## Background
A firm that rents equipment to restaurants wants a robot waiter: a wheeled figure with a head, a body and two arms. It carries one guest's meal from kitchen to table along a track on the floor, and returns. Units move between restaurants every few months. Chairs knock them, soup is spilt on them and guests lean on them.

## Goals
- Carry 5 kg of food and crockery in a catering pan to EN 631, GN 1/1 (530 x 325 x 65 mm). Its rim is no higher than 800 mm, so that a seated guest can reach in.
- Take a table number from staff, stop at that table and speak a recorded message.
- Travel at 0.7 m/s or more on level floors, and cross 3 mm floor edges from rest when fully loaded.
- Run five hours on a charge at an average draw of 70 W. The firm's chargers are for 24 V.
- Let one technician change a worn drive wheel or the batteries at the restaurant, with the body left on.

## Constraints
- At most 700 mm wide, 1,250 mm high (waiters must see over it) and 60 kg. It turns round within a 1.5 m circle.
- Routes are already laid: magnetic strip, with 125 kHz tags at the tables.
- It stops clear of a person standing in its way. A stop button halts it within 0.5 m. A touch on the front edge of the meal's carrier stops the drives even if the controller has hung.
- It does not overturn under 150 N down on a front corner of the pan, or 100 N sideways at its top.
- Indoor use. It is wiped daily with a wet cloth, and spills must not reach the electrics.
- 200 units a year, at a build cost of no more than EUR 4,000 each.

# The design

## What the loads come to
I estimate 48.5 kg, so 53.5 kg or 525 N with the meal. Three cases size the structure:

- **Meal:** pan and food weigh 6.35 kg and hang 390 mm ahead of the shoulders, which is 12 N m per arm.
- **A guest leaning on a pan corner:** 150 N at 553 mm, nearly all on one arm, brings that shoulder to 93 N m.
- **A sideways shove:** as the robot tips, one drive wheel may carry all 525 N.

## Turning a long nose in 1.5 m

| Choice | Taken | Rejected, and why |
|---|---|---|
| Steering | Two driven wheels near the middle, run against each other | Steered wheel with a fixed rear axle 182 mm behind the body's axis: the pan's corner sweeps 790 mm, a 1.58 m circle |
| Wheel mounting | Sprung | Rigid: with the front castors on a 3 mm edge, the axle hangs 1.3 mm off the floor |
| Arms | Fixed | Motorised shoulders: two more axes, each holding 93 N m, for a movement nobody asked for |
| Batteries | Lead-acid | Lithium: dearer, and loses useful ballast |

With the axle 40 mm behind the body's axis, the pan's corner sweeps √(270² + 600²) = 658 mm, a 1.32 m circle.

The 60 kg limit leaves room for lead. Two batteries of 6.5 kg stand 169 mm behind the axis: 2.2 kg m against the 2.5 kg m of pan and meal.

The head sits directly in the collar without a visible neck, which keeps the height to about 1,105 mm.

## Keeping two wheels on the floor
Six bought 50 mm castors set the frame's height and carry most of the weight. Each drive unit swings on a 10 mm pin, 120 mm ahead of the axle. Its 4.5 degrees each way give 9.4 mm at the wheel.

The spring is pressed 20 mm at 4.15 N/mm, which gives 83 N. With the unit's own weight, that puts about 98 N on each tyre.

The two motors lie in line and back to back, with 7 mm between their encoders. The bottom plate is therefore folded up into a bridge over them.

## Thrust for a 3 mm edge
Each 40 W motor gives 0.127 N m. Through 20:1 this is 2.3 N m at the wheel after losses, and 4.7 N m for a second.

| Case | Needed | Available |
|---|---|---|
| Rolling drag of 3% of the weight, and 0.5 m/s² | 16 + 27 = 43 N | 2 x 2.3 / 0.053 = 87 N |
| 3 mm edge from rest | 127 N, with an estimated 235 N on the front castors | 177 N peak; dry grip 2 x 98 x 0.8 = 157 N |

Larger castors would climb more easily, but they swing wider and would have to stand further in, which costs stability.

The wheel's centre is 28 mm outside the outer of two 6001 bearings, which stand 16 mm apart. At 525 N that bearing carries 525 x 44 / 16 = 1,440 N, against a static rating of about 2,400 N. The 12 mm shaft sees 87 MPa.

## Holding a meal at arm's length
Inside each sheet-metal arm runs a bent steel tube, 25 x 2.5 mm. In the corner case it carries 85 N m just past the shoulder bend: 85,000 / 906 = 94 MPa, against a yield of 235 MPa. Two 6 mm dowels, 46 mm apart, take the shoulder's torque at 71 MPa.

Welded arms scatter, so I allow 2 mm each way at the hand. The pan's holes are 9 mm for M5 screws, and up to four 1 mm shims a side fill the width.

## Shells and metalwork at 200 a year
An injection tool for a bell over 500 mm wide is too dear for 200 shells a year, and hand-laid fibreglass costs hours on each. Rotomoulding needs only a simple tool, but its parts scatter. The skirt's brackets are therefore screwed on through slots in the bottom plate, the torso's screws pass 9 mm holes, and sponge fills the 2.8 mm gap at the waist.

| Pieces | Material | Process | What it asks of the shape |
|---|---|---|---|
| Skirt, torso, collar | PA6, 4 mm | Rotomoulded, routed, painted | Moulded shut, then cut open |
| Head halves, battery door; visor | ABS; acrylic | Vacuum-formed | No undercuts |
| Hatch, collar plate, arm covers | Aluminium 5052 | Laser-cut; hatch rolled, arm tops and undersides bent | One thickness each |
| Bottom plate, cradles, supports | Steel S235, 4 mm | Laser-cut, bent | Cradle bores cut after welding |
| Two decks | Aluminium 5052, 4 mm | Laser-cut | Flat |
| Column, arm cores | Steel S235 | Tube and plate, welded | Shoulder faces cut after welding |
| Hubs, housings; wheel shafts | Aluminium 6061; steel C45 | Turned | Bearing seats in one chucking |
| Tyres | TPU | Moulded onto the hub | Parted at the crown |
| Hands | ABS | Printed | Deep socket and cross holes without tooling |
| Vent hood | ABS | Printed | Roof at 45 degrees, to print without props |
| Touch strip | ABS | Cut from sheet | Front edges rounded |
| Trims; bumpers | EPDM | Extruded; cut from sheet | Constant section |

Motors, gearboxes, couplings, bearings, castors, sensors and the pan are bought.

## Stopping without the controller
The stop button and a ribbon switch in the front trim both act on the drive relay's coil circuit. Either cuts the motors' supply while the logic stays on. The relay then lays a 2.7 ohm resistor across the drive rail, which brakes the motors.

The ribbon switch cannot bend round the trim's corners, and ends 10 mm short of them. A 2 mm ABS strip, stuck across the whole front, therefore passes each touch on to it: over those 10 mm it bends only 0.2 mm under 5 N.

Distance sensors in the pan's corner bumpers slow the robot at 1 m and stop it at 0.5 m. An infrared fan under the hem watches the floor ahead.

## Leads and spills
Signal leads run up the column, and through the neck post to the head. The pan's leads pass through the beam, arm tubes and hands. Motor leads have slack for the springs and for removal.

Foam seals the waist, the hatch, the neck, and the door's top and sides. The boards stand on the column, well inside the hatch.

Left bare, the hatch's vents would let splashes in through seven slots of 4 x 50 mm. A printed hood covers them and opens only downward, 15 mm below the slots. Its mouth of 1,590 mm² is larger than their 1,380 mm².

## Building it, and changing a wheel on site
1. Fit pillars, castors and sensors to the bottom plate, then add the decks.
2. Bolt on the welded column, and fit boards and loom.
3. Lower the skirt, and put the drive units in from beneath.
4. Lower the torso, then fit collar, head, arms and pan.
5. Slide the batteries in from behind, and close door and hatch.

With the robot propped up, three screws free a drive unit downward. The prop must be a jacking stand that grips the bottom plate, so that one technician neither lifts 48.5 kg nor works under a robot that can tip. It has still to be designed: it must pass under the hem, 54 mm up, bear on the plate clear of castors, sensors and drive units, and lift the robot by about 120 mm. The batteries come out after four door screws and two clamp screws.

## Check against the brief

| Target | Verdict |
|---|---|
| 5 kg in a GN 1/1 pan | The pan fits, and the arm tubes carry 12 N m each with ease; pan screws and column to be tested |
| Rim at most 800 mm | Met: 714 mm over the trim |
| Table number, stop, message | Provided by keypad, tag reader and voice module; to be tested |
| 0.7 m/s | Met: 0.83 m/s at 150 rpm |
| 3 mm edges | To be tested. Wet tyres grip less, and so does a wheel hanging in a hollow; the spring force that both need has to be worked out before release |
| Five hours at 70 W, 24 V | 350 of 528 Wh, but that is the 20-hour rating: what five hours yield, down to the 23 V at which the robot turns home, has to be worked out, then tested with aged batteries. Each robot needs a plug to wire to the firm's charger, still to be added to the parts; its third pole, bridged to minus, holds the drives off. The firm has yet to say whether its chargers suit lead-acid batteries and the 5 A charging fuse |
| Wheel and battery change | Body stays on. Wheel: **missed** until the jacking stand is designed. Batteries: one-person work to be tested |
| 700 x 1,250 mm | Met: 635 x 1,105 mm; the wider skirt must stay within 700 mm |
| 60 kg | 48.5 kg estimated; to be weighed |
| 1.5 m circle | Met: 1.32 m |
| Magnetic strip, 125 kHz tags | The sensors chosen suit both; their reading range is to be tested |
| Stops clear of people | To be tested |
| Stop within 0.5 m | About 0.3 m estimated; to be tested |
| Front touch without controller | The relay drops without it; to be tested at the corners, where the strip reaches 10 mm past the switch |
| 150 N on a pan corner | Overturns at about 180 N by estimate; to be tested. Castors lift from about 111 N, and the pan's screws hold by friction: the front one must resist about 550 N, for which the preload is still to be calculated |
| 100 N sideways at the top | **Missed**: about 70 N by estimate, and less with the castors turned inward |
| Wet cloth and spills | **Missed**: 36 sound holes of 6 mm in the back of the head lead to the speaker and eye board, and need a waterproof membrane behind them. The rest is to be tested, and so is the boards' heat under the vents' hood |
| EUR 4,000 | Not costed: parts and labour must be priced before the design is released. Fixed arms, lead batteries, rotomoulded shells and a bought pan serve it |

The sideways shortfall is the main weakness. The castors stand as far out as the hem allows, so the cure is a wider skirt. Even turned inward, the side castors must touch the floor more than 100 x 1,105 / 476 = 232 mm from the middle of the empty robot; the extra for its lean on the springs has to be worked out, and weight will rise. There is no holding brake, so routes must stay level. Edges above 3 mm need a ramp strip.

## Still too easy to push over
The wider stance, the head's membrane, the charging plug and the jacking stand are not yet in the model that follows. The first three hold up its release; the stand must be there before the first wheel change.

design.py (build123d, millimetres) builds the pieces and their assembly, and ends with product, the parts list, where each made piece names the folder of its shop programs. Its other words: bodies: what moves as one, the first standing still; joins: how the copies of a body hold; joints: a tree, each at 0 in the pose drawn; stops: copies that meet at the end of a range; couples: gears, screws, belts and cables; rolls: how it runs on the floor; springs: their two ends; cables: drawn only; order: each copy with the way it comes from, and how far; show: about six seconds of the product at work; along: threaded on before the wire is fixed; carries: the load of its use; yearly: how many are made in a year; spec: the ratings, loads, sizes and flows of such a product; drives: what moves each axis; tools: tool points with their payload; unit: two parts of one bought reducer or screw. Part 1 of 4:

FILE: design.py
"""Track-guided waiter robot: a sprung two-wheel base, a welded column, and two fixed arms that carry a pan."""
import functools
import math
from bisect import bisect

from build123d import *


UP = (Align.CENTER, Align.CENTER, Align.MIN)
DOWN = (Align.CENTER, Align.CENTER, Align.MAX)
CUT = Mode.SUBTRACT
LEFT, RIGHT = 1, -1  # the robot faces -y, so its left is +x
SIDES = (LEFT, RIGHT)
clear_d = {3: 3.4, 4: 4.5, 5: 5.5, 6: 6.6, 8: 9}
pitch = {3: 0.5, 4: 0.7, 5: 0.8, 6: 1, 8: 1.25}
clinch = {3: (4.2, 6.3, 1.5), 6: (8.7, 11, 4)}  # self-clinching nuts: hole, body, height
plate_t, sheet_t = 4, 1.5
lead_in = 0.5
edge_break = 0.3  # on the cut rims of hatch, collar plate and arm covers

shell_wall = 4
# z; the bell's half width, front, rear and fullness; the fender's rise, the bearing of its crest and its spread
skirt_rows = [
    (25, 208, 208, 232, 2.5, 26, 106, 44),
    (45, 221, 229, 250, 2.5, 28, 106, 44),
    (75, 230, 244, 265, 2.5, 28, 108, 44),
    (115, 233, 250, 273, 2.45, 28, 111, 42),
    (165, 231, 247, 276, 2.4, 33, 113, 40),
    (215, 224, 236, 273, 2.3, 43, 115, 37),
    (255, 216, 222, 262, 2.15, 52, 116, 34),
    (286, 208, 208, 240, 2.0, 58, 117, 30),
    (320, 196, 192, 207, 2.0, 50, 117, 27),
    (355, 182, 174, 181, 2.0, 26, 116, 23),
    (375, 172, 164, 168, 2.0, 10, 116, 21),
]
torso_r, torso_foot_z, belly = 207, 260, (285, 520)
waist_seal_t, waist_seal_h, waist_squeeze = 4, 12, 1.2
hem_z, waist_r = 54, torso_r + waist_seal_t - waist_squeeze
torso_top, torso_bottom = (184, 860), (196, 230)  # r, z that the barrel's two arcs run to; the lower one leads the rim into the waist's seal
dome_r, dome_y, dome_z, crease_r = 310, 45, 558, 12
land_y, land_z, land_tilt, land_hole_d = 7, 829, 8, 190
shoulder_z, shoulder_hole_d = 738, 81
sonar_z, sonar_pitch, sonar_d = 362, 24, 12
display_tilt, display_w, display_h = 42, 95, 24
hatch_z, hatch_h, hatch_angle = 465, 196, 45
hatch_way, hatch_way_r = (260, 160), 20
hatch_screw_angle, hatch_screw_z = 42, 55
hatch_vents, hatch_vent_pitch, hatch_vent = 7, 4, (4, 50)  # count, degrees apart, slot
hood_zs, hood_reach, hood_wall, hood_angles = (-40, 44), 17, 3, (17, 15)  # z from the vents' middle; degrees either side of the back, outside and inside
battery_way_w, battery_way_top, battery_way_r = 190, 256, 15  # in the skirt, open at the hem
door_w, door_zs, door_t = 228, (hem_z, 274), 3.1
door_screw_angles = {90: 22.5, 224: 22.5}  # z, and degrees either side of the back
tape_t, tape_w, cover_lift = 3, 14, 2  # sponge tape under door and hatch, which are screwed down on their inserts
controls = {"stop": (158, 700), "power": (202, 700), "readout": (180, 730), "charge": (127, 430), "rear": (180, 588)}  # bearing from the front, z
control_hole_d = 22.5  # IEC 60947-5-1 panel hole
keypad_z, keypad_size, keys_z = 658, (70, 92), 666
keypad_slot_z, keypad_slot = 623, (24, 8, 3.5)  # passes the flat tail and its seven-way plug, behind the blank margin under the keys

# Collar and head
collar_foot_r, collar_top_r = 144, 161
collar_y, collar_z, collar_tilt, collar_plate_t = 15, 867, 13, 2
collar_screw_r, collar_screws = 135, 8
collar_hole_d, collar_hole_y = 140, 3
neck_seal_d, neck_seal_t = 166, 5
neck_seal_radii = (50.5, 50.5, 51.5, 54, 58, 58.5, 57, 54.5, 53.5)  # its hole follows the head, from front to back
collar_mouth_d, torso_screw_r, torso_screws = 250, 108, 6
torso_screw_hole_d = 9  # lets the torso find its place on the shoulders
gasket_r, gasket_t, gasket_groove = (123, 132), 3, 2
head_z, head_wall, head_half_w, head_half_h = 976, 2.7, 135, 127
head_front, head_rear, nose_z, head_pole_z = 149, 120, -32, 20  # the chin hangs forward
head_hole_d, neck_z = 68, -102  # the opening under the head, which lies inside the neck seal, and the neck flange's top
head_ring_t, head_ring_w, head_ring_y, head_ring_gap = 6, 24, 2.5, 80  # y of its rear face
head_screws = [(x, z) for x in (-103, 103) for z in (-58, 58)]
head_plate_t, head_foot, neck_screws = 4, (60, 36), [(-15, 22), (15, 22)]
visor_t, visor_hinge, visor_tilt = 2, (-58, 12), 22  # its two edges lie in square planes that meet on a line across the head
window_half_w, window_z, window_crowns, window_corner_r = 122, 15, (87, -17), 11
glue_gap, head_seam = 0.15, 0.3
eye_x, eye_z, led_pitch = 42, 4, 9
eye_board_z, eye_board, eye_spacer_l = -4, (150, 76), 70
eye_board_holes = [(x, z) for x in (-70, 70) for z in (-33, 33)]
speaker_z, speaker_pitch, head_loom_z = 68, 42, -55
head_stud_d, head_stud_thread = 12, 12
sound_holes, sound_hole_d, microphone_d, microphone_drop = ((13, 8), (22, 12), (31, 16)), 6, 9.7, 42  # radius and count
board_t = 1.6

# Arms; y and z count from the shoulder's axis
arm_x, arm_w = 279, 70
arm_in, arm_out = arm_x - arm_w / 2, arm_x + arm_w / 2
arm_outline = [(-210, -7), (-98, 0), (26, 49), (50, -52), (-92, -84), (-210, -76)]  # from the cuff over the top and back beneath
arm_screw_x = arm_in + 9
arm_tabs = [(0, 9, 110, (16, 104)), (1, 8, 78, (68,)), (3, 55, 135, (95,)), (4, 10, 108, (60,))]  # edge, from, to, screws along it
cuff_y, cuff_depth, cuff_lip, cuff_screw_y, cuff_screw_pitch = -218, 23, 13, -203, 42
stub_d, stub_bore, stub_ring_d, stub_ring_w = 76, 72, 80, 4
core_d, core_wall, core_bend_r = 25, 2.5, 50
plug_d, plug_l, plug_flat, plug_way = 19.6, 80, 8, 6  # its two flats, from the axis
hand_play = 2  # each way: what a jig-welded arm may be off at the hand, and what cuff, hand and pan take up
elbow_y, forearm_z, core_end_y = -100, -42, -405
beam_end_x, arm_flange_t, shoulder_bolt_r, dowel_d = 180, 8, 23, 6
stub_x = beam_end_x + 3
hand_top, hand_inner, hand_centre, hand_size = 30, -22, (-18, -146), (56, 72, 76)
wrist_ring_d, wrist_d = 60, 42
dimple_at, dimple_size = (-2, -152), (17, 32)
hand_way, hand_way_d = ((-3, -186, 6), (-14, -218, 11)), 10  # for the leads, from the core to the pan's rim

# Pan, EN 631 GN 1/1-65
pan_w, pan_l, pan_depth, pan_t, pan_rim, pan_corner_r = 530, 325, 65, 0.8, 14, 35
pan_y, pan_z, pan_ledge_z, pan_ledge = -390.5, 710, -24, 4
pan_screw_ys = (-335, -395)
pad_t, pad_size = 4, (90, 22)
shim_t, shims = 1, 2  # none to four a side, as the arms stand
pan_spacer_d, pan_spacer_l = 10, 18  # steel from the shims to the core's plug
pan_hole_d, pan_washer_d, pan_washer_t = 5 + 2 * hand_play, 15, 2
trim_w, trim_h, trim_grip, trim_end_y = 10, 8, 5, -437
trim_wall, trim_chamber, edge_switch_l = 1, (3, 5), 520
touch_strip_t = 2
bumper_leg, bumper_w, bumper_h, bumper_setback = 30, 19, 10, 2  # it stands behind the trim's nose
bumper_screw, bumper_sleeve_d, bumper_sleeve_l = (23, 11.5), 7, 12  # the screw, from the bumper's corner
pan_sensor_at, pan_sensor_size, pan_sensor_toe = (11, 8), (10, 14), 15  # in the bumper, turned toward the middle
tray_size, tray_corner, tray_depth, tray_t = (446, 292), (30, 62), 18, 2

# Chassis
castor_h, castor_trail, castor_d, castor_stem_d, castor_stem_l = 70, 22, 50, 10, 20
# Stems as far out as the hem allows: a pair under the pan, a pair at the front corners, and a pair beside the batteries
castor_pairs = {"front": (62, -192), "corner": (152, -150), "rear": (160, 182)}
castor_at = [(s * x, y) for x, y in castor_pairs.values() for s in SIDES]
floor_z, bridge_w, bridge_ys, bridge_top = castor_h, 120, (-6, 85), 130
# The bottom plate's left half; the drive units go up through the gap between front and rear
floor_front = [(76, -213), (168, -166), (226, -60), (229, -18), (194, -18), (194, -54), (bridge_w / 2, -54)]
floor_rear = [(bridge_w / 2, 100), (224, 100), (212, 152), (174, 200), (80, 240)]
middle_z, middle_r, top_z, top_r = 152, 195, 350, 182
middle_horns, middle_notch_w = [(165, 90), (146, 172)], 192  # round the batteries
pillar_d, pillar_thread = 16, 16
lower_pillars = [(s * x, y) for x, y in ((45, -160), (135, -116), (130, 144)) for s in SIDES]
upper_pillars = [(s * x, y) for x, y in ((108, -122), (112, 85)) for s in SIDES]
lower_pillar_l, upper_pillar_l = middle_z - floor_z - plate_t, top_z - middle_z - plate_t
grommet_hole_d, grommet_bore = 32, 26
front_grommets = [(s * 98, -58) for s in SIDES]
rear_grommets = [(s * 88, 132) for s in SIDES]
bracket_w, bracket_t, bracket_slot = 28, 3, (clear_d[6] + 8, clear_d[6])  # the slots take up the mouldings' scatter
skirt_bolt_bearings, skirt_bolt_z, skirt_bracket_reach = (80, 125), 88, 42
skirt_pad_h, skirt_pad_t, skirt_pad_gap = 20, 3, 2.6
torso_guide_bearings, torso_guide_r, torso_guide_lean = (55, 135), 165, 15
torso_pad_z, torso_pad_h, torso_pad_t, torso_pad_squeeze = 22, 20, 6, 1
battery_size, battery_y, battery_post = (77, 181, 167), 169, (26, 76)  # 12 V 22 Ah blocks with M5 terminals, crosswise on the tail of the bottom plate, against the pan's weight
battery_gap, battery_guide_x, battery_guide_size = 0.5, 91.5, (24, 110, 30)  # foot, length, height
post_well, terminal_d, terminal_h, lug_t = (26, 30, 10), 12, 6, 1
clamp_w, clamp_foot, clamp_lip, clamp_screw_x, clamp_pad_t = 50, 42, 36, 15, 3
sensor_drop = 30  # on nylon, clear of the steel
track_sensor_y, track_sensor_size, track_sensor_pitch = -80, (160, 24, 18), 176
reader_y, reader_size, reader_pitch = -124, (64, 30, 14), 80
foot_sensor_y, foot_sensor_size, foot_sensor_screws = -212, (22, 20, 14), (19, 35)  # it looks out under the hem, past the swing of the front castors; its screws, behind its middle
# The boards stand on the column, facing the hatch; their x runs to the right as seen from behind
panel_size, panel_z, panel_t, spacer_h = (290, 100), 485, 2, 6
driver_x, driver_board, driver_holes = 110, (60, 90), [(x, y) for x in (-25, 25) for y in (-40, 40)]
main_board, main_holes = (150, 90), [(x, y) for x in (-70, 70) for y in (-40, 40)]
# Keyed sockets, from each board's middle
main_sockets = {"stop": (-52, 38), "charger": (-37, 38), "display": (-21, 38), "eyes": (-4, 38), "keypad": (20, 38), "rear": (46, 38), "left driver": (-68, 12), "right driver": (68, 12),
                "left encoder": (-54, -38), "track": (-35, -38), "supply": (-14, -38), "sonar": (6, -38), "relay": (22, -38), "reader": (36, -38), "right encoder": (54, -38),
                "voice": (-68, -16), "radio": (68, -16), "left pan": (-53, 22), "right pan": (53, 22), "foot": (52, -25)}
driver_sockets = {"supply": (0, 37), "motor": (8, -37), "signal": (-24, -20)}
eye_socket = (0, -24)
converter_y, converter_size, converter_pitch = -120, (58, 40, 22), 70
module_at, module_size, module_pitch = [(s * 138, -15) for s in SIDES], (50, 36, 14), 62
resistor_at, resistor_holes = (-143, 58), [(9.9, 9.15), (-9.9, -9.15)]  # 25 W aluminium case
rail_y, rail_l, rail_screw_x = 120, 130, 58  # EN 60715 rail, 35 x 7.5
# x, width, length and height of what sits on the rail
rail_units = {"fuse": (42, 18, 78, 60), "diode": (27.5, 10, 60, 48), "breaker": (13, 18, 80, 68), "plus": (-2.5, 12, 50, 42), "relay": (-22.5, 27, 76, 62), "minus": (-42.5, 12, 50, 42)}

# Drive unit; x counts outward from the middle
axle_y, axle_z, wheel_x, wheel_w, hub_d = 40, 53, 195, 30, 94
pivot_arm, pivot_d, swing = 120, 10, 4.5  # 9.4 each way at the wheel; the foot of a 1:12 ramp takes 7.4
pivot_y = axle_y - pivot_arm
motor_x, bearing_wall_x, cradle_half_l, cradle_top, cradle_bottom = 117.5, 182.5, 48, 67, -26
spot_face_d, spot_face_depth, pilot_play = 58, 0.5, 0.03
housing_x = bearing_wall_x - spot_face_depth
gearbox_w, gearbox_l, motor_offset, motor_bolt_r = 80, 32, 15, 47  # 80 frame: four M5 on a 94 circle
gearbox_pilot_d, output_d, output_l, pinion_d, gear_ratio = 30, 10, 22, 11, 20
motor_d, motor_l, motor_flange_t, motor_pilot_d, rotor_shaft_d, rotor_shaft_l = 76, 58, 8, 40, 8, 16
armature_d = 48
motor_face_x = motor_x - gearbox_l
encoder_d, encoder_l, encoder_screw_r = 44, 16, 16
coupling_d, coupling_l, coupling_hub_l, coupling_screw = 25, 30, 11, 5.5
coupling_x = motor_x + output_l - coupling_hub_l
bearing_bore, bearing_d, bearing_w = 12, 28, 8  # 6001
housing_d, housing_flange_d, housing_flange_t, housing_l, housing_bolt_r, housing_eye_d, cover_t = 36, 56, 4, 26, 23, 23, 2
bearing_xs = (162, 178)
bearing_float = 0.2
shaft_xs, shaft_land_d, shaft_slip_d, flat_depth = (coupling_x + coupling_l - coupling_hub_l, 210.5), 15, 11.98, 0.5
journal_d = 12.01  # m5
key_x, key_w, key_l, key_depth, hub_keyway = 199, 4, 18, 2.5, 7.8  # DIN 6885
hub_nose, hub_boss_d, hub_web, hub_recess_d, hub_hole_d, hub_hole_r, hub_washer_t = 9, 26, 16, 80, 14, 28, 3
bush_d, bush_flange_d, bush_flange_t, pivot_play = 14, 18, 2, 0.4
support_half_l, support_screws, support_dowels, support_dowel_l = 24, [(9, 16), (-9, -16)], [(-9, 16), (9, -16)], 8
support_slot_travel = 1  # the second dowel's slot points at the first, and takes up the scatter of their distance
pin_head_d, pin_head_t, pin_groove_d, pin_groove_w, pin_tail = 14, 3, 8, 1.05, 3  # DIN 6799 groove
spring_x, spring_ahead = (motor_x + bearing_wall_x) / 2, 22
spring_y = axle_y - spring_ahead
spring_d, spring_wire, spring_coils, spring_free = 36, 2.8, 4, 52  # 4.2 N/mm and 83 N, so that the castors keep most of the weight
spring_l = middle_z - axle_z - cradle_top
spring_seat_d, spring_seat_t, spigot_d, spigot_l = 44, 3, 29.5, 4
guide_d, guide_stem_d, guide_travel, buffer_d, buffer_t = 18, 10, 8, 18, 3
guide_l = spring_l + plate_t + guide_travel + buffer_t

# Column
foot_size, foot_hole_d = (160, 120), 50
foot_screws = [(x, y) for x in (-68, 68) for y in (-48, 48)]
upright_w, upright_wall, beam_w, beam_wall = 20, 1.5, 30, 2
uprights = [(x, y * (beam_w + upright_w) / 2) for x in (-45, 45) for y in (-1, 1)]
foot_top, beam_top = top_z + 2 * plate_t, shoulder_z + beam_w / 2
beam_flange_d, beam_flange_t, loom_d = 70, 11.5, 18  # the flanges are faced once the column is welded
beam_way_x, beam_way_d, beam_grommet_bore = 90, 16, 11  # under the beam, for the pan's leads
post_d, post_wall, neck_flange_d, neck_flange_t, neck_plate_r, neck_plate_t = 30, 2, 64, 5, 120, 5
post_top = head_z + neck_z - neck_flange_t
panel_y = beam_w / 2 + upright_w
liner_bore, liner_z = 15, shoulder_z - beam_w / 2 - 3


def tilted(y, z, tilt):
    return Plane((0, y, z), x_dir=(1, 0, 0), z_dir=(0, -math.sin(math.radians(tilt)), math.cos(math.radians(tilt))))


def circle_of(radius, count, start=0):
    return [(radius * math.cos(math.radians(start + 360 * k / count)), radius * math.sin(math.radians(start + 360 * k / count))) for k in range(count)]


def at_height(points, z):
    return [Pos(x, y, z) for x, y in points]


def along(origin, way, x_dir=None):
    return Plane(origin, x_dir=x_dir, z_dir=way).location


land = tilted(land_y, land_z, land_tilt)
collar_top = tilted(collar_y, collar_z, collar_tilt)
display_plane = tilted(dome_y, dome_z, display_tilt).offset(dome_r)
neck_plate_plane = land.offset(-shell_wall - neck_plate_t)
visor_plane = tilted(*visor_hinge, 90 + visor_tilt)
torso_screw_at = circle_of(torso_screw_r, torso_screws)
collar_screw_at = circle_of(collar_screw_r, collar_screws)
housing_screw_at = circle_of(housing_bolt_r, 4, 45)
motor_screw_at = [(x, y + motor_offset) for x, y in circle_of(motor_bolt_r, 4, 45)]
support_screw_at, support_dowel_at = ([(s * spring_x + u, pivot_y + v) for s in SIDES for u, v in places] for places in (support_screws, support_dowels))
track_screw_at, reader_screw_at = ([(s * p / 2, y) for s in SIDES] for p, y in ((track_sensor_pitch, track_sensor_y), (reader_pitch, reader_y)))
foot_sensor_screw_at = [(0, foot_sensor_y + y) for y in foot_sensor_screws]
sensor_screw_at = track_screw_at + reader_screw_at + foot_sensor_screw_at
floor_grommets = [(0, track_sensor_y), (0, reader_y)]
board_screw_at = main_holes + [(s * driver_x + u, v) for s in SIDES for u, v in driver_holes]
converter_screw_at = [(s * converter_pitch / 2, converter_y) for s in SIDES]
module_screw_at = [(x, y + s * module_pitch / 2) for x, y in module_at for s in SIDES]
resistor_screw_at = [(resistor_at[0] + u, resistor_at[1] + v) for u, v in resistor_holes]
rail_screw_at = [(s * rail_screw_x, rail_y) for s in SIDES]
clamp_half = battery_size[0] + 1.5 * battery_gap
clamp_screw_y, rear_clamp_screw_y = clamp_half + clamp_foot - 9, clamp_half - 22
clamp_screw_at, rear_clamp_screw_at = ([(s * clamp_screw_x, battery_y + y) for s in SIDES] for y in (-clamp_screw_y, rear_clamp_screw_y))
battery_guide_holes = [(battery_guide_size[0] - 8, s * (battery_guide_size[1] / 2 - 10)) for s in SIDES]
battery_guide_screw_at = [(s * (battery_guide_x + x), battery_y + y) for s in SIDES for x, y in battery_guide_holes]
torso_guide_turns = [s * bearing - 90 for bearing in torso_guide_bearings for s in SIDES]
torso_guide_at = [circle_of(torso_guide_r, 1, turn)[0] for turn in torso_guide_turns]
speaker_screw_at = [(x * speaker_pitch / 2, y * speaker_pitch / 2) for x in SIDES for y in SIDES]


def strip_section(points, t):
    """Section of a strip along its middle line, bent to an inner radius of one thickness."""
    line = [Vector(p) for p in points]
    ways = [(b - a).normalized() for a, b in zip(line, line[1:])]
    lefts = [Vector(-w.Y, w.X) for w in ways]
    mitres = [lefts[0], *((a + b) / (1 + a.dot(b)) for a, b in zip(lefts, lefts[1:])), lefts[-1]]
    with BuildSketch() as section:
        Polygon(*[p - m * t / 2 for p, m in zip(line, mitres)], *[p + m * t / 2 for p, m in zip(line, mitres)][::-1], align=None)
        for p, m, a, b in zip(line[1:], mitres[1:], ways, ways[1:]):
            inward = m * math.copysign(t / 2, a.cross(b).Z)
            for corner, radius in ((p + inward, t), (p - inward, 2 * t)):
                fillet(section.vertices().sort_by_distance(corner)[0], radius)
    return section.sketch


def turned(profile):
    """The solid of an outline of (radius, z)."""
    with BuildPart() as body:
        with BuildSketch(Plane.XZ):
            Polygon(*profile, align=None)
        revolve()
    return body.part


def ring(outside, bore, height):
    with BuildPart() as body:
        with BuildSketch():
            Circle(outside / 2)
            Circle(bore / 2, mode=CUT)
        extrude(amount=height)
    return body.part


# ---------------------------------------------------------------- skirt and torso
def between(rows, z):
    """The row at z, on smooth curves through the given ones."""
    k = min(max(bisect([r[0] for r in rows], z) - 1, 0), len(rows) - 2)
    slopes = [[(v - u) / (b[0] - a[0]) for u, v in zip(a, b)] for a, b in ((rows[max(i - 1, 0)], rows[min(i + 1, len(rows) - 1)]) for i in (k, k + 1))]
    h = rows[k + 1][0] - rows[k][0]
    t = (z - rows[k][0]) / h
    return [(1 + 2 * t) * (1 - t) ** 2 * a + t * (1 - t) ** 2 * h * p + t * t * (3 - 2 * t) * b + t * t * (t - 1) * h * q for a, b, p, q in zip(rows[k], rows[k + 1], *slopes)]


def skirt_radius(bearing, z, wall=0):
    if wall:
        r = skirt_radius(bearing, z)
        upward = skirt_radius(bearing, z + 0.5) - skirt_radius(bearing, z - 0.5)
        around = (skirt_radius(bearing + 0.5, z) - skirt_radius(bearing - 0.5, z)) / math.radians(r)
        return r - wall * math.hypot(1, upward, around)
    _, half, front, rear, n, rise, crest, spread = between(skirt_rows, z)
    s, c = math.sin(math.radians(bearing)), math.cos(math.radians(bearing))
    bell = (abs(s / half) ** n + abs(c / (front if c > 0 else rear)) ** n) ** (-1 / n)
    return bell + rise * math.exp(-(1.15 * (math.degrees(math.acos(c)) - crest) / spread) ** 4)


def skirt_point(bearing, z, wall=0):
    r = skirt_radius(bearing, z, wall)
    return Vector(r * math.sin(math.radians(bearing)), -r * math.cos(math.radians(bearing)), z)


@functools.cache
def skirt_body(wall=0):
    bearings = range(180, 540, 6)
    with BuildPart() as body:
        for z in range(skirt_rows[0][0], skirt_rows[-1][0] + 1, 25):
            with BuildSketch(Plane.XY.offset(z)):
                outline = Edge.make_spline([skirt_point(a, z, wall) - (0, 0, z) for a in bearings], periodic=True, parameters=list(range(len(bearings) + 1)))
                add(Face(Wire(outline)))
        loft()
    return body.part


def on_skirt(bearing, z):
    """A place on the bell, its z pointing out of the wall."""
    around, upward = skirt_point(bearing + 0.5, z) - skirt_point(bearing - 0.5, z), skirt_point(bearing, z + 0.5) - skirt_point(bearing, z - 0.5)
    return along(skirt_point(bearing, z), around.cross(upward), around)


door_screw_places = [on_skirt(180 + s * angle, z) for z, angle in door_screw_angles.items() for s in SIDES]
skirt_bolt_places = [on_skirt(s * bearing, skirt_bolt_z) for bearing in skirt_bolt_bearings for s in SIDES]


def rear_block(width, zs, top_r=0):
    with BuildPart() as block:
        with Locations((0, 0, zs[0])):
            Box(width, 300, zs[1] - zs[0], align=(Align.CENTER, Align.MIN, Align.MIN))
        if top_r:
            fillet(block.edges().filter_by(Axis.Y).group_by(Axis.Z)[-1], top_r)
    return block.part


def make_skirt():
    with BuildPart() as skirt:
        add(skirt_body())
        split(bisect_by=Plane.XY.offset(hem_z))
        with Locations((0, 0, middle_z)):
            Cylinder(waist_r, top_z, align=UP, mode=CUT)
        add(skirt_body(shell_wall), mode=CUT)
        add(rear_block(battery_way_w, (0, battery_way_top), battery_way_r), mode=CUT)
        with Locations(*door_screw_places):
            Hole(2.5, 8)
        with Locations(*skirt_bolt_places):
            Hole(clear_d[5] / 2, 8)
    return skirt.part


def make_waist_seal():
    """Stuck round the edge of the waist, flush with the skin, so that what runs down the torso runs off over the skirt. The torso squeezes it."""
    with BuildPart() as seal:
        with Locations((0, 0, battery_way_top)):
            add(ring(2 * waist_r, 2 * (waist_r - waist_seal_t), skirt_rows[-1][0] - battery_way_top - 10))
        add(skirt_body(), mode=Mode.INTERSECT)
        with Locations((0, 0, -waist_seal_h)):
            add(skirt_body(), mode=CUT)
    return seal.part


def make_battery_door():
    """Lies on the back of the skirt.."""
    with BuildPart() as door:
        add(skirt_body(-cover_lift - door_t))
        add(rear_block(door_w, door_zs), mode=Mode.INTERSECT)
        add(skirt_body(-cover_lift), mode=CUT)
        with Locations(*door_screw_places):
            Hole(clear_d[4] / 2, 8)
    return door.part


def make_door_seal():
    """Along the door's top and both sides.."""
    with BuildPart() as seal:
        add(skirt_body(-cover_lift))
        add(rear_block(door_w - 2, (door_zs[0] + 1, door_zs[1] - 1)), mode=Mode.INTERSECT)
        add(rear_block(door_w - 2 - 2 * tape_w, (0, door_zs[1] - 1 - tape_w)), mode=CUT)
        add(skirt_body(tape_t - cover_lift), mode=CUT)
        with Locations(*door_screw_places):
            Hole(3, 8)
    return seal.part


def skirt_bracket_place(bolt_place):
    """On the bottom plate, at the bracket's nut, its x toward the bolt."""
    bolt = Plane(bolt_place)
    heading = Vector(bolt.z_dir.X, bolt.z_dir.Y).normalized()
    return along(Vector(bolt.origin.X, bolt.origin.Y, floor_z + plate_t) - heading * skirt_bracket_reach, (0, 0, 1), heading)


skirt_bracket_places = [skirt_bracket_place(place) for place in skirt_bolt_places]


def angle_bracket(face, reach_up):
    """A foot on z = 0, and a leg whose outer face lies in the plane given."""
    t = bracket_t
    middle, upward = face.origin - face.z_dir * t / 2, Vector(-face.z_dir.Z, 0, face.z_dir.X)
    corner, end = middle - upward * (middle.Z - t / 2) / upward.Z, middle + upward * reach_up
    with BuildPart() as bracket:
        with BuildSketch(Plane.XZ):
            add(strip_section([(-13, t / 2), (corner.X, corner.Z), (end.X, end.Z)], t))
        extrude(amount=bracket_w / 2, both=True)
    return bracket.part


def make_skirt_bracket(bolt_place):
    """Bolted through the skirt."""
    face = Plane(skirt_bracket_place(bolt_place).inverse() * bolt_place).offset(-shell_wall - skirt_pad_gap)
    with BuildPart() as bracket:
        add(angle_bracket(face, skirt_pad_h / 2))
        Hole(clinch[6][0] / 2, bracket_t)
        with Locations(face):
            Hole(clear_d[5] / 2, bracket_t)
    return bracket.part


def make_pad(width, length, thickness, hole_d=0):
    with BuildPart() as pad:
        with BuildSketch():
            RectangleRounded(width, length, 3)
            if hole_d:
                Circle(hole_d / 2, mode=CUT)
        extrude(amount=thickness)
    return pad.part


def make_skirt_pad():
    return make_pad(bracket_w, skirt_pad_h, skirt_pad_t, clear_d[5])


# The pad's seat leans inward, to lead the torso's rim in; its lower edge presses on the wall
torso_pad_edge = along((torso_r - shell_wall + torso_pad_squeeze - torso_guide_r, 0, torso_pad_z - torso_pad_h / 2), (1, 0, math.tan(math.radians(torso_guide_lean))), (0, 1, 0))
torso_pad_seat = torso_pad_edge * Pos(0, torso_pad_h / 2, -torso_pad_t)


def make_torso_guide():
    """Four of them on the top deck centre the foot of the torso in the skirt.."""
    with BuildPart() as guide:
        add(angle_bracket(Plane(torso_pad_seat), torso_pad_h / 2))
        with BuildSketch():
            SlotOverall(*bracket_slot)
        extrude(amount=bracket_t, mode=CUT)
    return guide.part


def make_torso_pad():
    return make_pad(bracket_w, torso_pad_h, torso_pad_t)


def torso_side(wall=0):
    with BuildLine() as side:
        waist = Line((torso_r - wall, belly[0]), (torso_r - wall, belly[1]))
        TangentArc(waist @ 1, (torso_top[0] - wall, torso_top[1]), tangent=(0, 1))
        TangentArc(waist @ 0, (torso_bottom[0] - wall, torso_bottom[1]), tangent=(0, -1))
    return side.edges()


def on_torso(bearing, z):
    """A place on the barrel, its z pointing out of the wall and its y up."""
    run = max(z - belly[1], 0)
    drop, rise = torso_r - torso_top[0], torso_top[1] - belly[1]
    arc_r = (rise**2 + drop**2) / (2 * drop)
    lean = math.degrees(math.asin(run / arc_r))
    return Rot(0, 0, bearing) * tilted(-(torso_r - arc_r + math.sqrt(arc_r**2 - run**2)), z, 90 - lean).location


def barrel(wall=0):
    with BuildPart() as body:
        with BuildSketch(Plane.XZ):
            with BuildLine():
                add(torso_side(wall))
                Polyline((torso_top[0] - wall, torso_top[1]), (0, torso_top[1]), (0, torso_bottom[1]), (torso_bottom[0] - wall, torso_bottom[1]))
            make_face()
        revolve()
    return body.part.rotate(Axis.Z, 45)


@functools.cache
def torso_body(wall=0):
    with BuildPart() as body:
        add(barrel(wall))
        with BuildPart(mode=Mode.INTERSECT):
            with Locations((0, dome_y, dome_z)):
                Sphere(dome_r - wall, rotation=(0, 0, 45))
            Box(3 * dome_r, 3 * dome_r, dome_z + 60, align=UP)
        split(bisect_by=land.offset(-wall), keep=Keep.BOTTOM)
        fillet([e for e in body.edges() if e.center().Z > shoulder_z and abs((e @ 0.5 - e @ 0.51).normalized().Z) < 0.4], crease_r - wall)
    return body.part


sonar_places = [along((0, -torso_r, sonar_z + s * sonar_pitch / 2), (0, -1, 0)) for s in SIDES]
hatch_screw_places = [on_torso(180 + a * hatch_screw_angle, hatch_z + b * hatch_screw_z) for a in SIDES for b in SIDES]
shoulder_holes = [along((s * torso_r, 0, shoulder_z), (s, 0, 0)) for s in SIDES]
display_window = (display_w + 0.4, display_h + 0.4, 3.5)
# places, diameter, depth
torso_holes = [
    (shoulder_holes, shoulder_hole_d, 26),
    (sonar_places, sonar_d + 0.2, 8),
    ([on_torso(*at) for at in controls.values()], control_hole_d, 8),
    (hatch_screw_places, 5, 8),
    ([land.location * Pos(*at) for at in torso_screw_at], torso_screw_hole_d, 8),
]


def make_torso():
    with BuildPart() as torso:
        add(torso_body())
        split(bisect_by=Plane.XY.offset(torso_foot_z))
        add(torso_body(shell_wall), mode=CUT)
        with Locations((0, land_y, shoulder_z)):  # way for the neck post
            Cylinder(land_hole_d / 2, 150, align=UP, mode=CUT)
        for places, d, depth in torso_holes:
            with Locations(*places):
                Hole(d / 2, depth)
        with BuildSketch(display_plane.offset(1)):
            RectangleRounded(*display_window)
        extrude(amount=-12, mode=CUT)
        with BuildSketch(Plane.XZ.offset(-torso_r - 1)):
            with Locations((0, hatch_z)):
                RectangleRounded(*hatch_way, hatch_way_r)
            with Locations((0, keypad_slot_z)):
                RectangleRounded(*keypad_slot)
        extrude(amount=60, mode=CUT)
    return torso.part


hatch_r = torso_r + cover_lift
hatch_holes = [Pos(0, 0, -hatch_z) * place for place in hatch_screw_places]


def curved_panel(radius, thickness, height, angle):
    """About z, so many degrees either side of +y."""
    with BuildPart() as panel:
        with BuildSketch(Plane.YZ.rotated((0, 0, -angle))):
            with Locations((radius, 0)):
                Rectangle(thickness, height, align=(Align.MIN, Align.CENTER))
        revolve(revolution_arc=2 * angle)
    return panel.part


def make_hatch_seal():
    """All round the hatch.."""
    with BuildPart() as seal:
        add(curved_panel(hatch_r - tape_t, tape_t, hatch_h - 2, hatch_screw_angle + 2))
        add(curved_panel(hatch_r - 2 * tape_t, 3 * tape_t, hatch_h - 2 - 2 * tape_w, hatch_screw_angle - 2), mode=CUT)
        with Locations(*hatch_holes):
            Hole(3, 5)
    return seal.part


def make_hatch():
    """Rolled to the torso's curve.."""
    with BuildPart() as hatch:
        add(curved_panel(hatch_r, sheet_t, hatch_h, hatch_angle))
        with Locations(*hatch_holes):
            Hole(clear_d[4] / 2, 5)
        for k in range(hatch_vents):
            with BuildSketch(Plane(on_torso(180 + (k - hatch_vents // 2) * hatch_vent_pitch, 0))):
                SlotOverall(*hatch_vent[::-1], rotation=90)
            extrude(amount=5, mode=CUT)
    return hatch.part


def make_vent_hood():
    """Bonded over the hatch's vents; it opens only downward, and its roof slopes at 45 degrees."""
    inside, outside = hatch_r + sheet_t, hatch_r + sheet_t + hood_reach
    foot, top = hood_zs
    with BuildPart() as hood:
        for wall, past, angle, mode in ((0, 0, hood_angles[0], Mode.ADD), (hood_wall, 1, hood_angles[1], CUT)):
            ridge = top - wall * math.sqrt(2)
            with BuildSketch(Plane.YZ.rotated((0, 0, -angle))):
                Polygon((inside - past, foot - past), (outside - wall, foot - past), (outside - wall, ridge - hood_reach + wall), (inside - past, ridge + past), align=None)
            revolve(revolution_arc=2 * angle, mode=mode)
    return hood.part


# ---------------------------------------------------------------- collar and head
collar_seat = Plane(land.location.inverse() * collar_top.offset(-collar_plate_t).location)


def collar_body(wall=0):
    flare = 1.15 * wall
    with BuildPart() as body:
        with BuildSketch():
            Circle(collar_foot_r - flare)
        with BuildSketch(collar_seat):
            Circle(collar_top_r - flare)
        loft()
        if wall:
            split(bisect_by=Plane.XY.offset(wall))
            split(bisect_by=collar_seat.offset(-wall), keep=Keep.BOTTOM)
        fillet(body.faces().filter_by(GeomType.PLANE).edges(), 1.5 if wall else 4)
        inner, outer, deep = gasket_r[0] - wall / 4, gasket_r[1] + wall / 4, wall + gasket_groove
        add(turned([(inner, deep), (inner - 5, deep - 3), (outer + 5, deep - 3), (outer, deep)]), mode=CUT)  # groove for the gasket
    return body.part


def make_collar():
    with BuildPart() as collar:
        add(collar_body())
        add(collar_body(shell_wall), mode=CUT)
        Hole(land_hole_d / 2, 2 * shell_wall)
        with Locations((0, collar_seat.origin.Y, 3 * shell_wall)):
            Cylinder(collar_mouth_d / 2, 60, align=UP, mode=CUT)
        with Locations(collar_seat):
            with Locations(*collar_screw_at):
                Hole(2, shell_wall + 1)
        with Locations(*torso_screw_at):
            Hole(clear_d[5] / 2, shell_wall + 1)
    return collar.part


def make_collar_gasket():
    return ring(2 * gasket_r[1], 2 * gasket_r[0], gasket_t)


def make_collar_plate():
    with BuildPart() as plate:
        with BuildSketch():
            Circle(collar_top_r)
            with Locations((0, collar_hole_y)):
                Circle(collar_hole_d / 2, mode=CUT)
            with Locations(*collar_screw_at):
                Circle(clear_d[3] / 2, mode=CUT)
        extrude(amount=collar_plate_t)
    return plate.part


@functools.cache
def egg(way, wall=0):
    """The head's front (way -1) or rear (+1) half, so far under its skin: an ellipsoid with its pole drawn down or up."""
    length, pole = (head_front, nose_z) if way < 0 else (head_rear, head_pole_z)
    a, b, c, w = head_half_w - wall, way * (length - wall), head_half_h - wall, (1, math.sqrt(0.5), 1)
    quarters = [Face.make_bezier_surface([[(x, 0, z), (x, b, z), (0, b, pole)] for x, z in ((i * a, 0), (i * a, k * c), (0, k * c))], [[u * v for v in w] for u in w]) for i in SIDES for k in SIDES]
    rim = Wire([e for quarter in quarters for e in quarter.edges() if abs(e.center().Y) < 1e-6])
    return Solid(Shell([*quarters, Face(rim)])).fix()


def head_shell(way):
    with BuildPart() as shell:
        add(egg(way))
        add(egg(way, head_wall), mode=CUT)
        Cylinder(head_hole_d / 2, head_half_h + 10, align=DOWN, mode=CUT)
    return shell.part


def face_window():
    """The opening behind the visor, seen from the front."""
    with BuildSketch() as window:
        with BuildLine():
            for crown in window_crowns:
                ThreePointArc((-window_half_w, window_z), (0, crown), (window_half_w, window_z))
        make_face()
        fillet(window.vertices(), window_corner_r)
    return window.sketch


def make_head_front():
    with BuildPart() as face:
        add(head_shell(-1))
        with BuildSketch(Plane.XZ):
            add(face_window())
        extrude(amount=head_front + 1, mode=CUT)
    return face.part


head_pole = along((0, head_rear, head_pole_z), (0, 1, 0), (-1, 0, 0))
microphone_place = head_pole * Pos(0, -microphone_drop, -2.5)
# places, diameter
head_back_holes = [([head_pole], clear_d[5]), ([head_pole * Pos(*at) for radius, count in sound_holes for at in circle_of(radius, count)], sound_hole_d), ([microphone_place], microphone_d + 0.1)]


def make_head_back():
    with BuildPart() as back:
        add(head_shell(1))
        for places, d in head_back_holes:
            with Locations(*places):
                Hole(d / 2, 13)
    return back.part


def make_visor():
    """Its two trimmed edges lie on y = 0 and z = 0."""
    with BuildPart() as visor:
        add(egg(-1, -glue_gap - visor_t).moved(visor_plane.location.inverse()))
        Box(3 * head_half_w, head_front, head_front, align=(Align.CENTER, Align.MIN, Align.MIN), mode=Mode.INTERSECT)
        add(egg(-1, -glue_gap).moved(visor_plane.location.inverse()), mode=CUT)
    return visor.part


def arcs_through(points):
    with BuildSketch() as outline:
        with BuildLine():
            for k in range(0, len(points), 2):
                ThreePointArc(points[k], points[k + 1], points[(k + 2) % len(points)])
        make_face()
    return outline.sketch


def oval(half_w, half_h):
    """Eight arcs through the points of an ellipse."""
    return arcs_through([(half_w * x, half_h * y) for x, y in circle_of(1, 16, 22.5)])


def make_neck_seal():
    """Closed-cell foam under the collar plate."""
    with BuildPart() as seal:
        with BuildSketch():
            with Locations((0, collar_hole_y)):
                Circle(neck_seal_d / 2)
            add(arcs_through([(r * x, r * y) for r, (x, y) in zip(neck_seal_radii + neck_seal_radii[-2:0:-1], circle_of(1, 16, -90))]), mode=CUT)
        extrude(amount=neck_seal_t)
    return seal.part


head_ring_half = (head_half_w - head_wall - 0.15, head_half_h - head_wall - 0.15)


def make_head_ring():
    """Bonded into the face."""
    with BuildPart() as hoop:
        with BuildSketch():
            add(oval(*head_ring_half))
            add(oval(*(half - head_ring_w for half in head_ring_half)), mode=CUT)
            Rectangle(head_ring_gap, head_half_h, align=(Align.CENTER, Align.MAX), mode=CUT)
            with Locations(*head_screws):
                Circle(2.5, mode=CUT)
        extrude(amount=head_ring_t)
    return hoop.part


def make_head_plate():
    """Stands on the neck flange, and carries all of the head.."""
    t, y = head_plate_t, head_ring_y + head_plate_t / 2
    with BuildPart() as plate:
        with BuildSketch(Plane.XZ.offset(-head_ring_y - t)):
            add(oval(*(half - 4 for half in head_ring_half)))
            split(bisect_by=Plane.XZ.offset(-neck_z - 3 * t), keep=Keep.BOTTOM)
        extrude(amount=t)
        with BuildSketch(Plane.YZ):
            add(strip_section([(y, neck_z + 4 * t), (y, neck_z + t / 2), (head_foot[1], neck_z + t / 2)], t))
        extrude(amount=head_foot[0] / 2, both=True)
        fillet(plate.edges().filter_by(Axis.Z).group_by(Axis.Y)[-1], 14)
        with BuildSketch(Plane.XZ):
            for places, d in ((head_screws, clear_d[4]), ([(0, head_pole_z)], clear_d[5]), ([(x, z + eye_board_z) for x, z in eye_board_holes], clear_d[3]),
                              ([(0, speaker_z)], 44), ([(x, z + speaker_z) for x, z in speaker_screw_at], 3), ([(0, head_loom_z)], grommet_hole_d)):
                with Locations(*places):
                    Circle(d / 2)
        extrude(amount=-head_ring_y - t, mode=CUT)
        with Locations(*at_height(neck_screws, neck_z)):
            Hole(clear_d[5] / 2, t + 1)
    return plate.part


head_stud_l = head_seam + head_rear - head_wall - head_ring_y - head_plate_t - 0.3


# ---------------------------------------------------------------- arms, built as the left one
def arm_line(inset):
    """The arm's side outline, moved inward."""
    line = [Vector(p) for p in arm_outline]
    normals = [Vector((b - a).Y, -(b - a).X).normalized() for a, b in zip(line, line[1:])]
    ends = [Vector(0, 1 / n.Y) for n in (normals[0], normals[-1])]
    return [p + m * inset for p, m in zip(line, [ends[0], *((a + b) / (1 + a.dot(b)) for a, b in zip(normals, normals[1:])), ends[1]])]


def on_arm_edge(edge, distance, inset=0, x=arm_screw_x):
    """A place on the cover's band: z out of it, x along the edge."""
    a, b = (Vector(0, *p) for p in arm_outline[edge:edge + 2])
    way = (b - a).normalized()
    out = Vector(0, -way.Z, way.Y)
    return along(a + way * distance - out * inset + (x, 0, 0), out, way)


arm_screw_places = [on_arm_edge(edge, at) for edge, _, _, screws in arm_tabs for at in screws]
cuff_screw_at = [(cuff_screw_y, forearm_z + s * cuff_screw_pitch / 2) for s in SIDES]
fit, cover_gap = 0.2, 0.05


def handed(part, side):
    return part if side == LEFT else mirror(part, Plane.YZ, mode=Mode.PRIVATE)


def make_arm_band(side, upper):
    """The top and rear, or the underside, of the arm's cover."""
    line = arm_line(sheet_t / 2)
    rear = (line[3] - line[2]).normalized()
    points = [*line[:3], line[3] - rear * sheet_t / 2] if upper else [line[3] + (line[3] - line[4]).normalized() * sheet_t / 2, *line[4:]]
    with BuildPart() as band:
        with BuildSketch(Plane.YZ.offset(arm_in)):
            add(strip_section(points, sheet_t))
        extrude(amount=arm_w - sheet_t)
        with Locations(*(arm_screw_places[:3] if upper else arm_screw_places[3:])):
            Hole(clear_d[3] / 2, 3)
    return handed(band.part, side)


def make_arm_side():
    with BuildPart() as plate:
        with BuildSketch() as outline:
            Polygon(*arm_outline[::-1], align=None)
            fillet([outline.vertices().sort_by_distance(arm_outline[k])[0] for k in (2, 4)], 2 * sheet_t)
            with Locations(*cuff_screw_at):
                Circle(clear_d[3] / 2, mode=CUT)
        extrude(amount=sheet_t)
    return plate.part


def make_arm_frame(side):
    """The arm's inner wall; its tabs carry the cover."""
    t = sheet_t
    with BuildPart() as frame:
        with BuildSketch(Plane.YZ.offset(arm_in)) as outline:
            Polygon(*arm_line(t + fit)[::-1], align=None)
            fillet([outline.vertices().sort_by_distance(arm_line(t + fit)[k])[0] for k in (2, 3)], 2 * t)
            Circle(17, mode=CUT)  # way for the core and the shoulder screws
            SlotOverall(2 * shoulder_bolt_r + 15, 15, rotation=90, mode=CUT)
            with Locations(*cuff_screw_at):
                Circle(clear_d[3] / 2, mode=CUT)
        extrude(amount=t)
        for edge, start, end, _ in arm_tabs:
            tab = Plane(on_arm_edge(edge, (start + end) / 2, t + cover_gap, arm_in))
            section = Plane(tab.origin, x_dir=(1, 0, 0), z_dir=Vector(1, 0, 0).cross(tab.z_dir))
            with BuildSketch(section):
                with Locations((0, -2 * t)):
                    Rectangle(t, 2 * t, align=Align.MIN)
            extrude(amount=(end - start) / 2, both=True, mode=CUT)
            with Locations(*[tab.location * Pos(s * (end - start + t) / 2, 0, 0) for s in SIDES]):  # reliefs
                Box(t, 4 * t, 6 * t, mode=CUT)
            with BuildSketch(section):
                add(strip_section([(t / 2, -3 * t), (t / 2, -t / 2), (16, -t / 2)], t))
            extrude(amount=(end - start) / 2, both=True)
        with Locations(*arm_screw_places):
            Hole(clinch[3][0] / 2, 4)
    return handed(frame.part, side)


cuff_w, cuff_h = arm_w - 2 * (sheet_t + cover_gap), 65


def make_cuff():
    """Face on z = 0, flanges toward +z."""
    t = sheet_t
    with BuildPart() as cuff:
        with BuildSketch(Plane.XZ):
            add(strip_section([(-(cuff_w - t) / 2, cuff_depth), (-(cuff_w - t) / 2, t / 2), ((cuff_w - t) / 2, t / 2), ((cuff_w - t) / 2, cuff_depth)], t))
        extrude(amount=cuff_h / 2 - 2 * t - 1, both=True)
        with BuildSketch(Plane.YZ):
            add(strip_section([(-(cuff_h - t) / 2, cuff_lip), (-(cuff_h - t) / 2, t / 2), ((cuff_h - t) / 2, t / 2), ((cuff_h - t) / 2, cuff_lip)], t))
        extrude(amount=cuff_w / 2 - 2 * t - 1, both=True)
        Hole(core_d / 2 + hand_play + 0.5, t)
        with Locations(*[along((0, s * cuff_screw_pitch / 2, cuff_screw_y - cuff_y), (1, 0, 0)) for s in SIDES]):
            Hole(clinch[3][0] / 2, arm_w)
    return cuff.part


stub_l = arm_in - stub_x
stub_profile = [(stub_bore / 2, 0), (stub_d / 2 - lead_in, 0), (stub_d / 2, lead_in), (stub_d / 2, stub_l - stub_ring_w), (stub_ring_d / 2 - lead_in, stub_l - stub_ring_w),
                (stub_ring_d / 2, stub_l - stub_ring_w + lead_in), (stub_ring_d / 2, stub_l), (stub_bore / 2, stub_l)]


def make_shoulder_stub():
    return turned(stub_profile)


shoulder_bolt_at = [(0, s * shoulder_bolt_r) for s in SIDES]
shoulder_dowel_at = [(s * shoulder_bolt_r, 0) for s in SIDES]
dowel_slip_d, dowel_press_d = 6.05, 5.98


def make_arm_flange():
    with BuildPart() as flange:
        with BuildSketch():
            Circle(stub_bore / 2 - 0.15)
            Circle(core_d / 2 + 0.15, mode=CUT)
            with Locations(*shoulder_bolt_at):
                Circle(clear_d[8] / 2, mode=CUT)
            with Locations(*shoulder_dowel_at):
                Circle(dowel_slip_d / 2, mode=CUT)
        extrude(amount=arm_flange_t)
    return flange.part


core_hole_d, pan_spacer_hole_d = pan_spacer_d + 0.2, pan_spacer_d + 0.4
core_path = [(stub_x, 0, 0), (arm_x, 0, 0), (arm_x, elbow_y, forearm_z), (arm_x, core_end_y, forearm_z)]


def make_arm_core(side):
    """Welded into its flange in a jig that holds the hand's end, and drilled there, from the flange's dowel holes.."""
    with BuildPart() as core:
        with BuildLine():
            FilletPolyline(*core_path, radius=core_bend_r)
        with BuildSketch(Plane.YZ.offset(stub_x)):
            Circle(core_d / 2)
            Circle(core_d / 2 - core_wall, mode=CUT)
        sweep()
        with Locations(*[along((arm_x - core_d / 2, y, forearm_z), (-1, 0, 0)) for y in pan_screw_ys]):
            Hole(core_hole_d / 2, 6)
    return handed(core.part, side)


plug_hole_zs = [y - core_end_y for y in pan_screw_ys]


def make_core_plug():
    """Gives the pan's screws a full thread inside the tube, and their spacers a flat seat."""
    with BuildPart() as plug:
        Cylinder(plug_d / 2, plug_l, align=UP)
        chamfer(plug.edges().filter_by(GeomType.CIRCLE), lead_in)
        with Locations(*[along((0, 0, z), (1, 0, 0)) for z in plug_hole_zs]):
            Hole(2.5, plug_d)
        split(bisect_by=Plane.YZ.offset(plug_flat), keep=Keep.BOTTOM)
        split(bisect_by=Plane.ZX.offset(plug_way), keep=Keep.BOTTOM)
    return plug.part


def hand_bowl():
    bowl = Solid.make_sphere(1, angle2=0).rotate(Axis.Z, 180)
    a, b, c = hand_size
    return bowl.transform_geometry(Matrix([[a, 0, 0, hand_centre[0]], [0, b, 0, hand_centre[1]], [0, 0, c, hand_top], [0, 0, 0, 1]]))

@functools.cache
def left_hand():
    screw_ys = [y - cuff_y for y in pan_screw_ys]
    socket_r, socket_end = core_d / 2 + 0.3, core_end_y - cuff_y - 1
    slot_z = pan_z - pan_t / 2 - shoulder_z - forearm_z
    with BuildPart() as hand:
        with BuildSketch():
            with BuildLine():
                Polyline((wrist_ring_d / 2, -8), (wrist_ring_d / 2, 0), (0, 0), (0, -125), (29, -125), (wrist_d / 2, -52), (wrist_d / 2, -26))
                ThreePointArc((wrist_d / 2, -26), (wrist_d / 2 + 2.5, -16), (wrist_ring_d / 2, -8))
            make_face()
        revolve(axis=Axis.Y)
        add(hand_bowl())
        with Locations((hand_inner, -9, 0)):
            Box(60, 240, 120, align=(Align.MAX, Align.MAX, Align.CENTER), mode=CUT)
        with BuildSketch(Plane.XY.offset(hand_top)):
            with Locations(dimple_at):
                Ellipse(*dimple_size)
        with BuildSketch(Plane.XY.offset(hand_top + 2.5)):
            with Locations(dimple_at):
                Ellipse(dimple_size[0] - 4, dimple_size[1] - 5)
        loft()
        with Locations((*dimple_at, hand_top + 15)):
            Sphere(15, mode=CUT)
        with Locations(Plane.XZ.reverse()):  # socket for the core
            add(turned([(0, 0), (0, socket_end - socket_r), (socket_r, socket_end), (socket_r, -lead_in), (socket_r + lead_in, 0)]), mode=CUT)
        with Locations(*[along((hand_inner, y, 0), (-1, 0, 0)) for y in screw_ys]):
            Hole(pan_spacer_hole_d / 2, 16)
        with Locations((pan_w / 2 + hand_play + 0.3 - arm_x, -7, slot_z)):  # slot for the pan's rim
            Box(24, 240, 2 * hand_play + 1.4, align=(Align.MAX, Align.MAX, Align.CENTER), mode=CUT)
        with Locations(along(hand_way[0], Vector(hand_way[1]) - hand_way[0])):
            Cylinder(hand_way_d / 2, 50, align=UP, mode=CUT)
    return hand.part


def make_hand(side):
    return handed(left_hand(), side)


# ---------------------------------------------------------------- pan and what it carries
def make_pan():
    def basin(wall):
        w, l = pan_w - 2 * pan_rim - 2 * wall, pan_l - 2 * pan_rim - 2 * wall
        with BuildPart() as body:
            with BuildSketch(Plane.XY.offset(pan_ledge_z + wall)):
                RectangleRounded(w - 2 * pan_ledge, l - 2 * pan_ledge, pan_corner_r - pan_ledge - wall)
            extrude(amount=-(pan_depth + pan_ledge_z), taper=5)
            fillet(body.edges().group_by(Axis.Z)[0], 16 - wall)
            with BuildSketch(Plane.XY.offset(pan_ledge_z + wall)):
                RectangleRounded(w, l, pan_corner_r - wall)
            extrude(amount=-pan_ledge_z - wall)
        return body.part

    with BuildPart() as pan:
        with BuildSketch():
            RectangleRounded(pan_w, pan_l, 6)
        extrude(amount=-pan_t)
        add(basin(0))
        add(basin(pan_t), mode=CUT)
        with Locations(*[along((0, y - pan_y, shoulder_z + forearm_z - pan_z), (1, 0, 0)) for y in pan_screw_ys]):
            Hole(pan_hole_d / 2, pan_w)
        with Locations(*[(x, y - pan_y) for x, y in bumper_screw_at]):
            Hole(clear_d[3] / 2, pan_t)
    return pan.part


def pan_packing(thickness, hole_d):
    with BuildPart() as packing:
        with BuildSketch():
            RectangleRounded(*pad_size, 3)
            with GridLocations(pan_screw_ys[0] - pan_screw_ys[1], 0, 2, 1):
                Circle(hole_d / 2, mode=CUT)
        extrude(amount=thickness)
    return packing.part


def make_pan_pad():
    return pan_packing(pad_t, pan_spacer_hole_d)


def make_pan_shim():
    """Pushed up between pan and pad, once the pan is in.."""
    return pan_packing(shim_t, clear_d[5])


trim_slot = 0.4  # narrower than the rim, which it grips
trim_section = [(0, -trim_h / 2 + 1), (1, -trim_h / 2), (trim_w, -trim_h / 2), (trim_w, -trim_slot / 2), (trim_w - trim_grip, -trim_slot / 2),
                (trim_w - trim_grip, trim_slot / 2), (trim_w, trim_slot / 2), (trim_w, trim_h / 2), (1, trim_h / 2), (0, trim_h / 2 - 1)]
chamber_section = [(trim_wall + u * trim_chamber[0], v * trim_chamber[1] / 2) for u, v in ((0, -1), (1, -1), (1, 1), (0, 1))]
trim_x, trim_y = pan_w / 2 + trim_w - trim_grip, pan_y - pan_l / 2 - trim_w + trim_grip
front_trim_l, side_trim_l = 2 * trim_x, trim_end_y - trim_y
bumper_x, bumper_y = trim_x - bumper_setback, trim_y + bumper_setback
bumper_screw_at = [(s * (bumper_x - bumper_screw[0]), bumper_y + bumper_screw[1]) for s in SIDES]
pan_sensor_seat = Pos(*pan_sensor_at) * Rot(0, 0, pan_sensor_toe)


def make_trim(length, mitres):
    """Along x from its mitred end, the slot open toward +y. The chamber in its nose takes the edge switch in front, and that switch's leads at the sides."""
    with BuildPart() as trim:
        with BuildSketch(Plane.YZ):
            Polygon(*trim_section, align=None)
            Polygon(*chamber_section, align=None, mode=CUT)
        extrude(amount=length)
        split(bisect_by=Plane((0, 0, 0), z_dir=(1, -1, 0)))
        if mitres == 2:
            split(bisect_by=Plane((length, 0, 0), z_dir=(-1, -1, 0)))
    return trim.part


def make_touch_strip():
    """Stuck across the whole nose of the front trim, so that a touch at a corner reaches the edge switch too."""
    with BuildPart() as strip:
        Box(front_trim_l, touch_strip_t, trim_h - 2, align=(Align.CENTER, Align.MAX, Align.CENTER))
        fillet(strip.faces().sort_by(Axis.Y)[0].edges(), touch_strip_t / 2)
    return strip.part


def make_corner_bumper():
    with BuildPart() as bumper:
        with BuildSketch() as outline:
            Polygon((0, 0), (bumper_leg, 0), (bumper_leg, bumper_w), (trim_w - bumper_setback, bumper_leg), (0, bumper_leg), align=None)
            fillet(outline.vertices(), 1)
            with Locations(bumper_screw):
                Circle(bumper_sleeve_d / 2 + 0.1, mode=CUT)
            with Locations(pan_sensor_seat * Pos(0, pan_sensor_size[1] / 2)):
                Rectangle(pan_sensor_size[0], bumper_leg, align=(Align.CENTER, Align.MAX), mode=CUT)
        extrude(amount=bumper_h)
    return bumper.part


def make_tray():
    def outline(inset):
        x, y = tray_size[0] / 2 - inset, tray_size[1] / 2 - inset
        quarter = [(x, y - tray_corner[1]), (x - tray_corner[0], y)]
        half = quarter + [(-u, v) for u, v in quarter[::-1]]
        return half + [(-u, -v) for u, v in half]

    with BuildPart() as tray:
        with BuildSketch():
            Polygon(*outline(0), align=None)
        extrude(amount=tray_t)
        for top, bottom, mode in (((0, 7), (tray_t - tray_depth, 20), Mode.ADD), ((tray_t, 9), (2 * tray_t - tray_depth, 22), CUT)):
            for z, inset in (top, bottom):
                with BuildSketch(Plane.XY.offset(z)):
                    Polygon(*outline(inset), align=None)
            loft(mode=mode)
    return tray.part


def make_dish():
    depth = 22
    rim = [(-112, -100), (108, -100), (104, -28), (160, 24), (160, 116), (104, 116), (74, 102), (44, 116), (-112, 116)]
    wells = [[(-106, 18), (-38, 18), (-2, 46), (-2, 110), (-106, 110)], [(-106, -92), (62, -92), (-36, -26), (-40, 10), (-106, 10)],
             [(76, -92), (101, -92), (96, -24), (152, 28), (152, 108), (74, 94), (6, 110), (6, 42), (-31, 12), (-28, -22)]]
    with BuildPart() as dish:
        for outline, radius, deep, mode in ((rim, 28, depth, Mode.ADD), *((well, 12, depth - 3, CUT) for well in wells)):
            with BuildSketch(Plane.XY.offset(depth)) as shape:
                Polygon(*outline, align=None)
                fillet(shape.vertices(), radius)
            extrude(amount=-deep, taper=25, mode=mode)
    return dish.part


def make_bowl():
    with BuildPart() as bowl:
        with BuildSketch(Plane.XZ):
            with BuildLine():
                Polyline((0, 4), (0, 0), (30, 0), (30, 4))
                Spline((30, 4), (48, 22), (55, 50), (56, 72))
                Polyline((56, 72), (53, 72), (52, 68), (50, 68))
                Spline((50, 68), (50, 48), (43, 22), (24, 6))
                Line((24, 6), (0, 4))
            make_face()
        revolve()
    return bowl.part


def make_bowl_lid():
    with BuildPart() as lid:
        with BuildSketch(Plane.XZ):
            with BuildLine():
                Polyline((0, 11), (25, 8), (46, 0), (51.5, 0), (51.5, 3))
                ThreePointArc((51.5, 3), (30, 11), (7, 15))
                Polyline((7, 15), (11, 23), (9, 26), (0, 26), (0, 11))
            make_face()
        revolve()
    return lid.part


# ---------------------------------------------------------------- chassis
def both_sides(half):
    return [*half, *[(-x, y) for x, y in half[::-1]]]


def make_bottom_plate():
    t = plate_t
    low, high = t / 2, bridge_top - floor_z - t / 2
    with BuildPart() as plate:
        with BuildSketch(Plane.YZ):
            add(strip_section([(floor_front[-1][1], low), (bridge_ys[0], low), (bridge_ys[0], high), (bridge_ys[1], high), (bridge_ys[1], low), (floor_rear[0][1], low)], t))
        extrude(amount=bridge_w / 2, both=True)
        for half in (floor_front, floor_rear):
            with BuildSketch() as outline:
                Polygon(*both_sides(half), align=None)
                fillet([v for v in outline.vertices() if abs(v.X) > bridge_w / 2 + 1], 8)
            extrude(amount=t)
        with BuildSketch():
            for places, d in ((castor_at, castor_stem_d + 0.5), (lower_pillars, clear_d[8]), (support_screw_at, clinch[6][0]), (support_dowel_at, dowel_press_d),
                              (sensor_screw_at + battery_guide_screw_at + rear_clamp_screw_at, 4), (floor_grommets, grommet_hole_d)):
                with Locations(*places):
                    Circle(d / 2)
            with Locations(*[Pos(0, 0, -floor_z - t) * place for place in skirt_bracket_places]):
                SlotOverall(*bracket_slot)
        extrude(amount=t, mode=CUT)
    return plate.part


def deck(radius, holes, horns=()):
    with BuildPart() as plate:
        with BuildSketch() as outline:
            Circle(radius)
            if horns:
                Polygon(*both_sides(horns), align=None)
                with Locations((0, battery_y - clamp_half)):
                    Rectangle(middle_notch_w, radius, align=(Align.CENTER, Align.MIN), mode=CUT)
                fillet([v for v in outline.vertices() if abs(v.X) == horns[-1][0]], 10)
                fillet(outline.vertices().group_by(Axis.Y)[-1], 4)
            for places, d in holes:
                with Locations(*places):
                    Circle(d / 2, mode=CUT)
        extrude(amount=plate_t)
    return plate.part


guide_at = [(s * spring_x, spring_y) for s in SIDES]


def make_middle_deck():
    return deck(middle_r, [(lower_pillars + upper_pillars, clear_d[8]), (guide_at, clear_d[6]), (front_grommets, grommet_hole_d), (clamp_screw_at, clinch[6][0])], middle_horns)


def make_top_deck():
    return deck(top_r, [(upper_pillars, clear_d[8]), (foot_screws + torso_guide_at, clinch[6][0]), (front_grommets + rear_grommets, grommet_hole_d), ([(0, 0)], foot_hole_d),
                        (module_screw_at + resistor_screw_at, 3), (rail_screw_at + converter_screw_at, 4)])


def tapped_hole(d, depth):
    """A blind thread downward from z = 0, with its tap drill's depth and point beneath."""
    core, drilled = (d - pitch[d]) / 2, depth + 3 * pitch[d]
    return turned([(0, 0), (0, -drilled - 0.6 * core), (core, -drilled), (core, -depth), (d / 2, -depth), (d / 2, 0)])
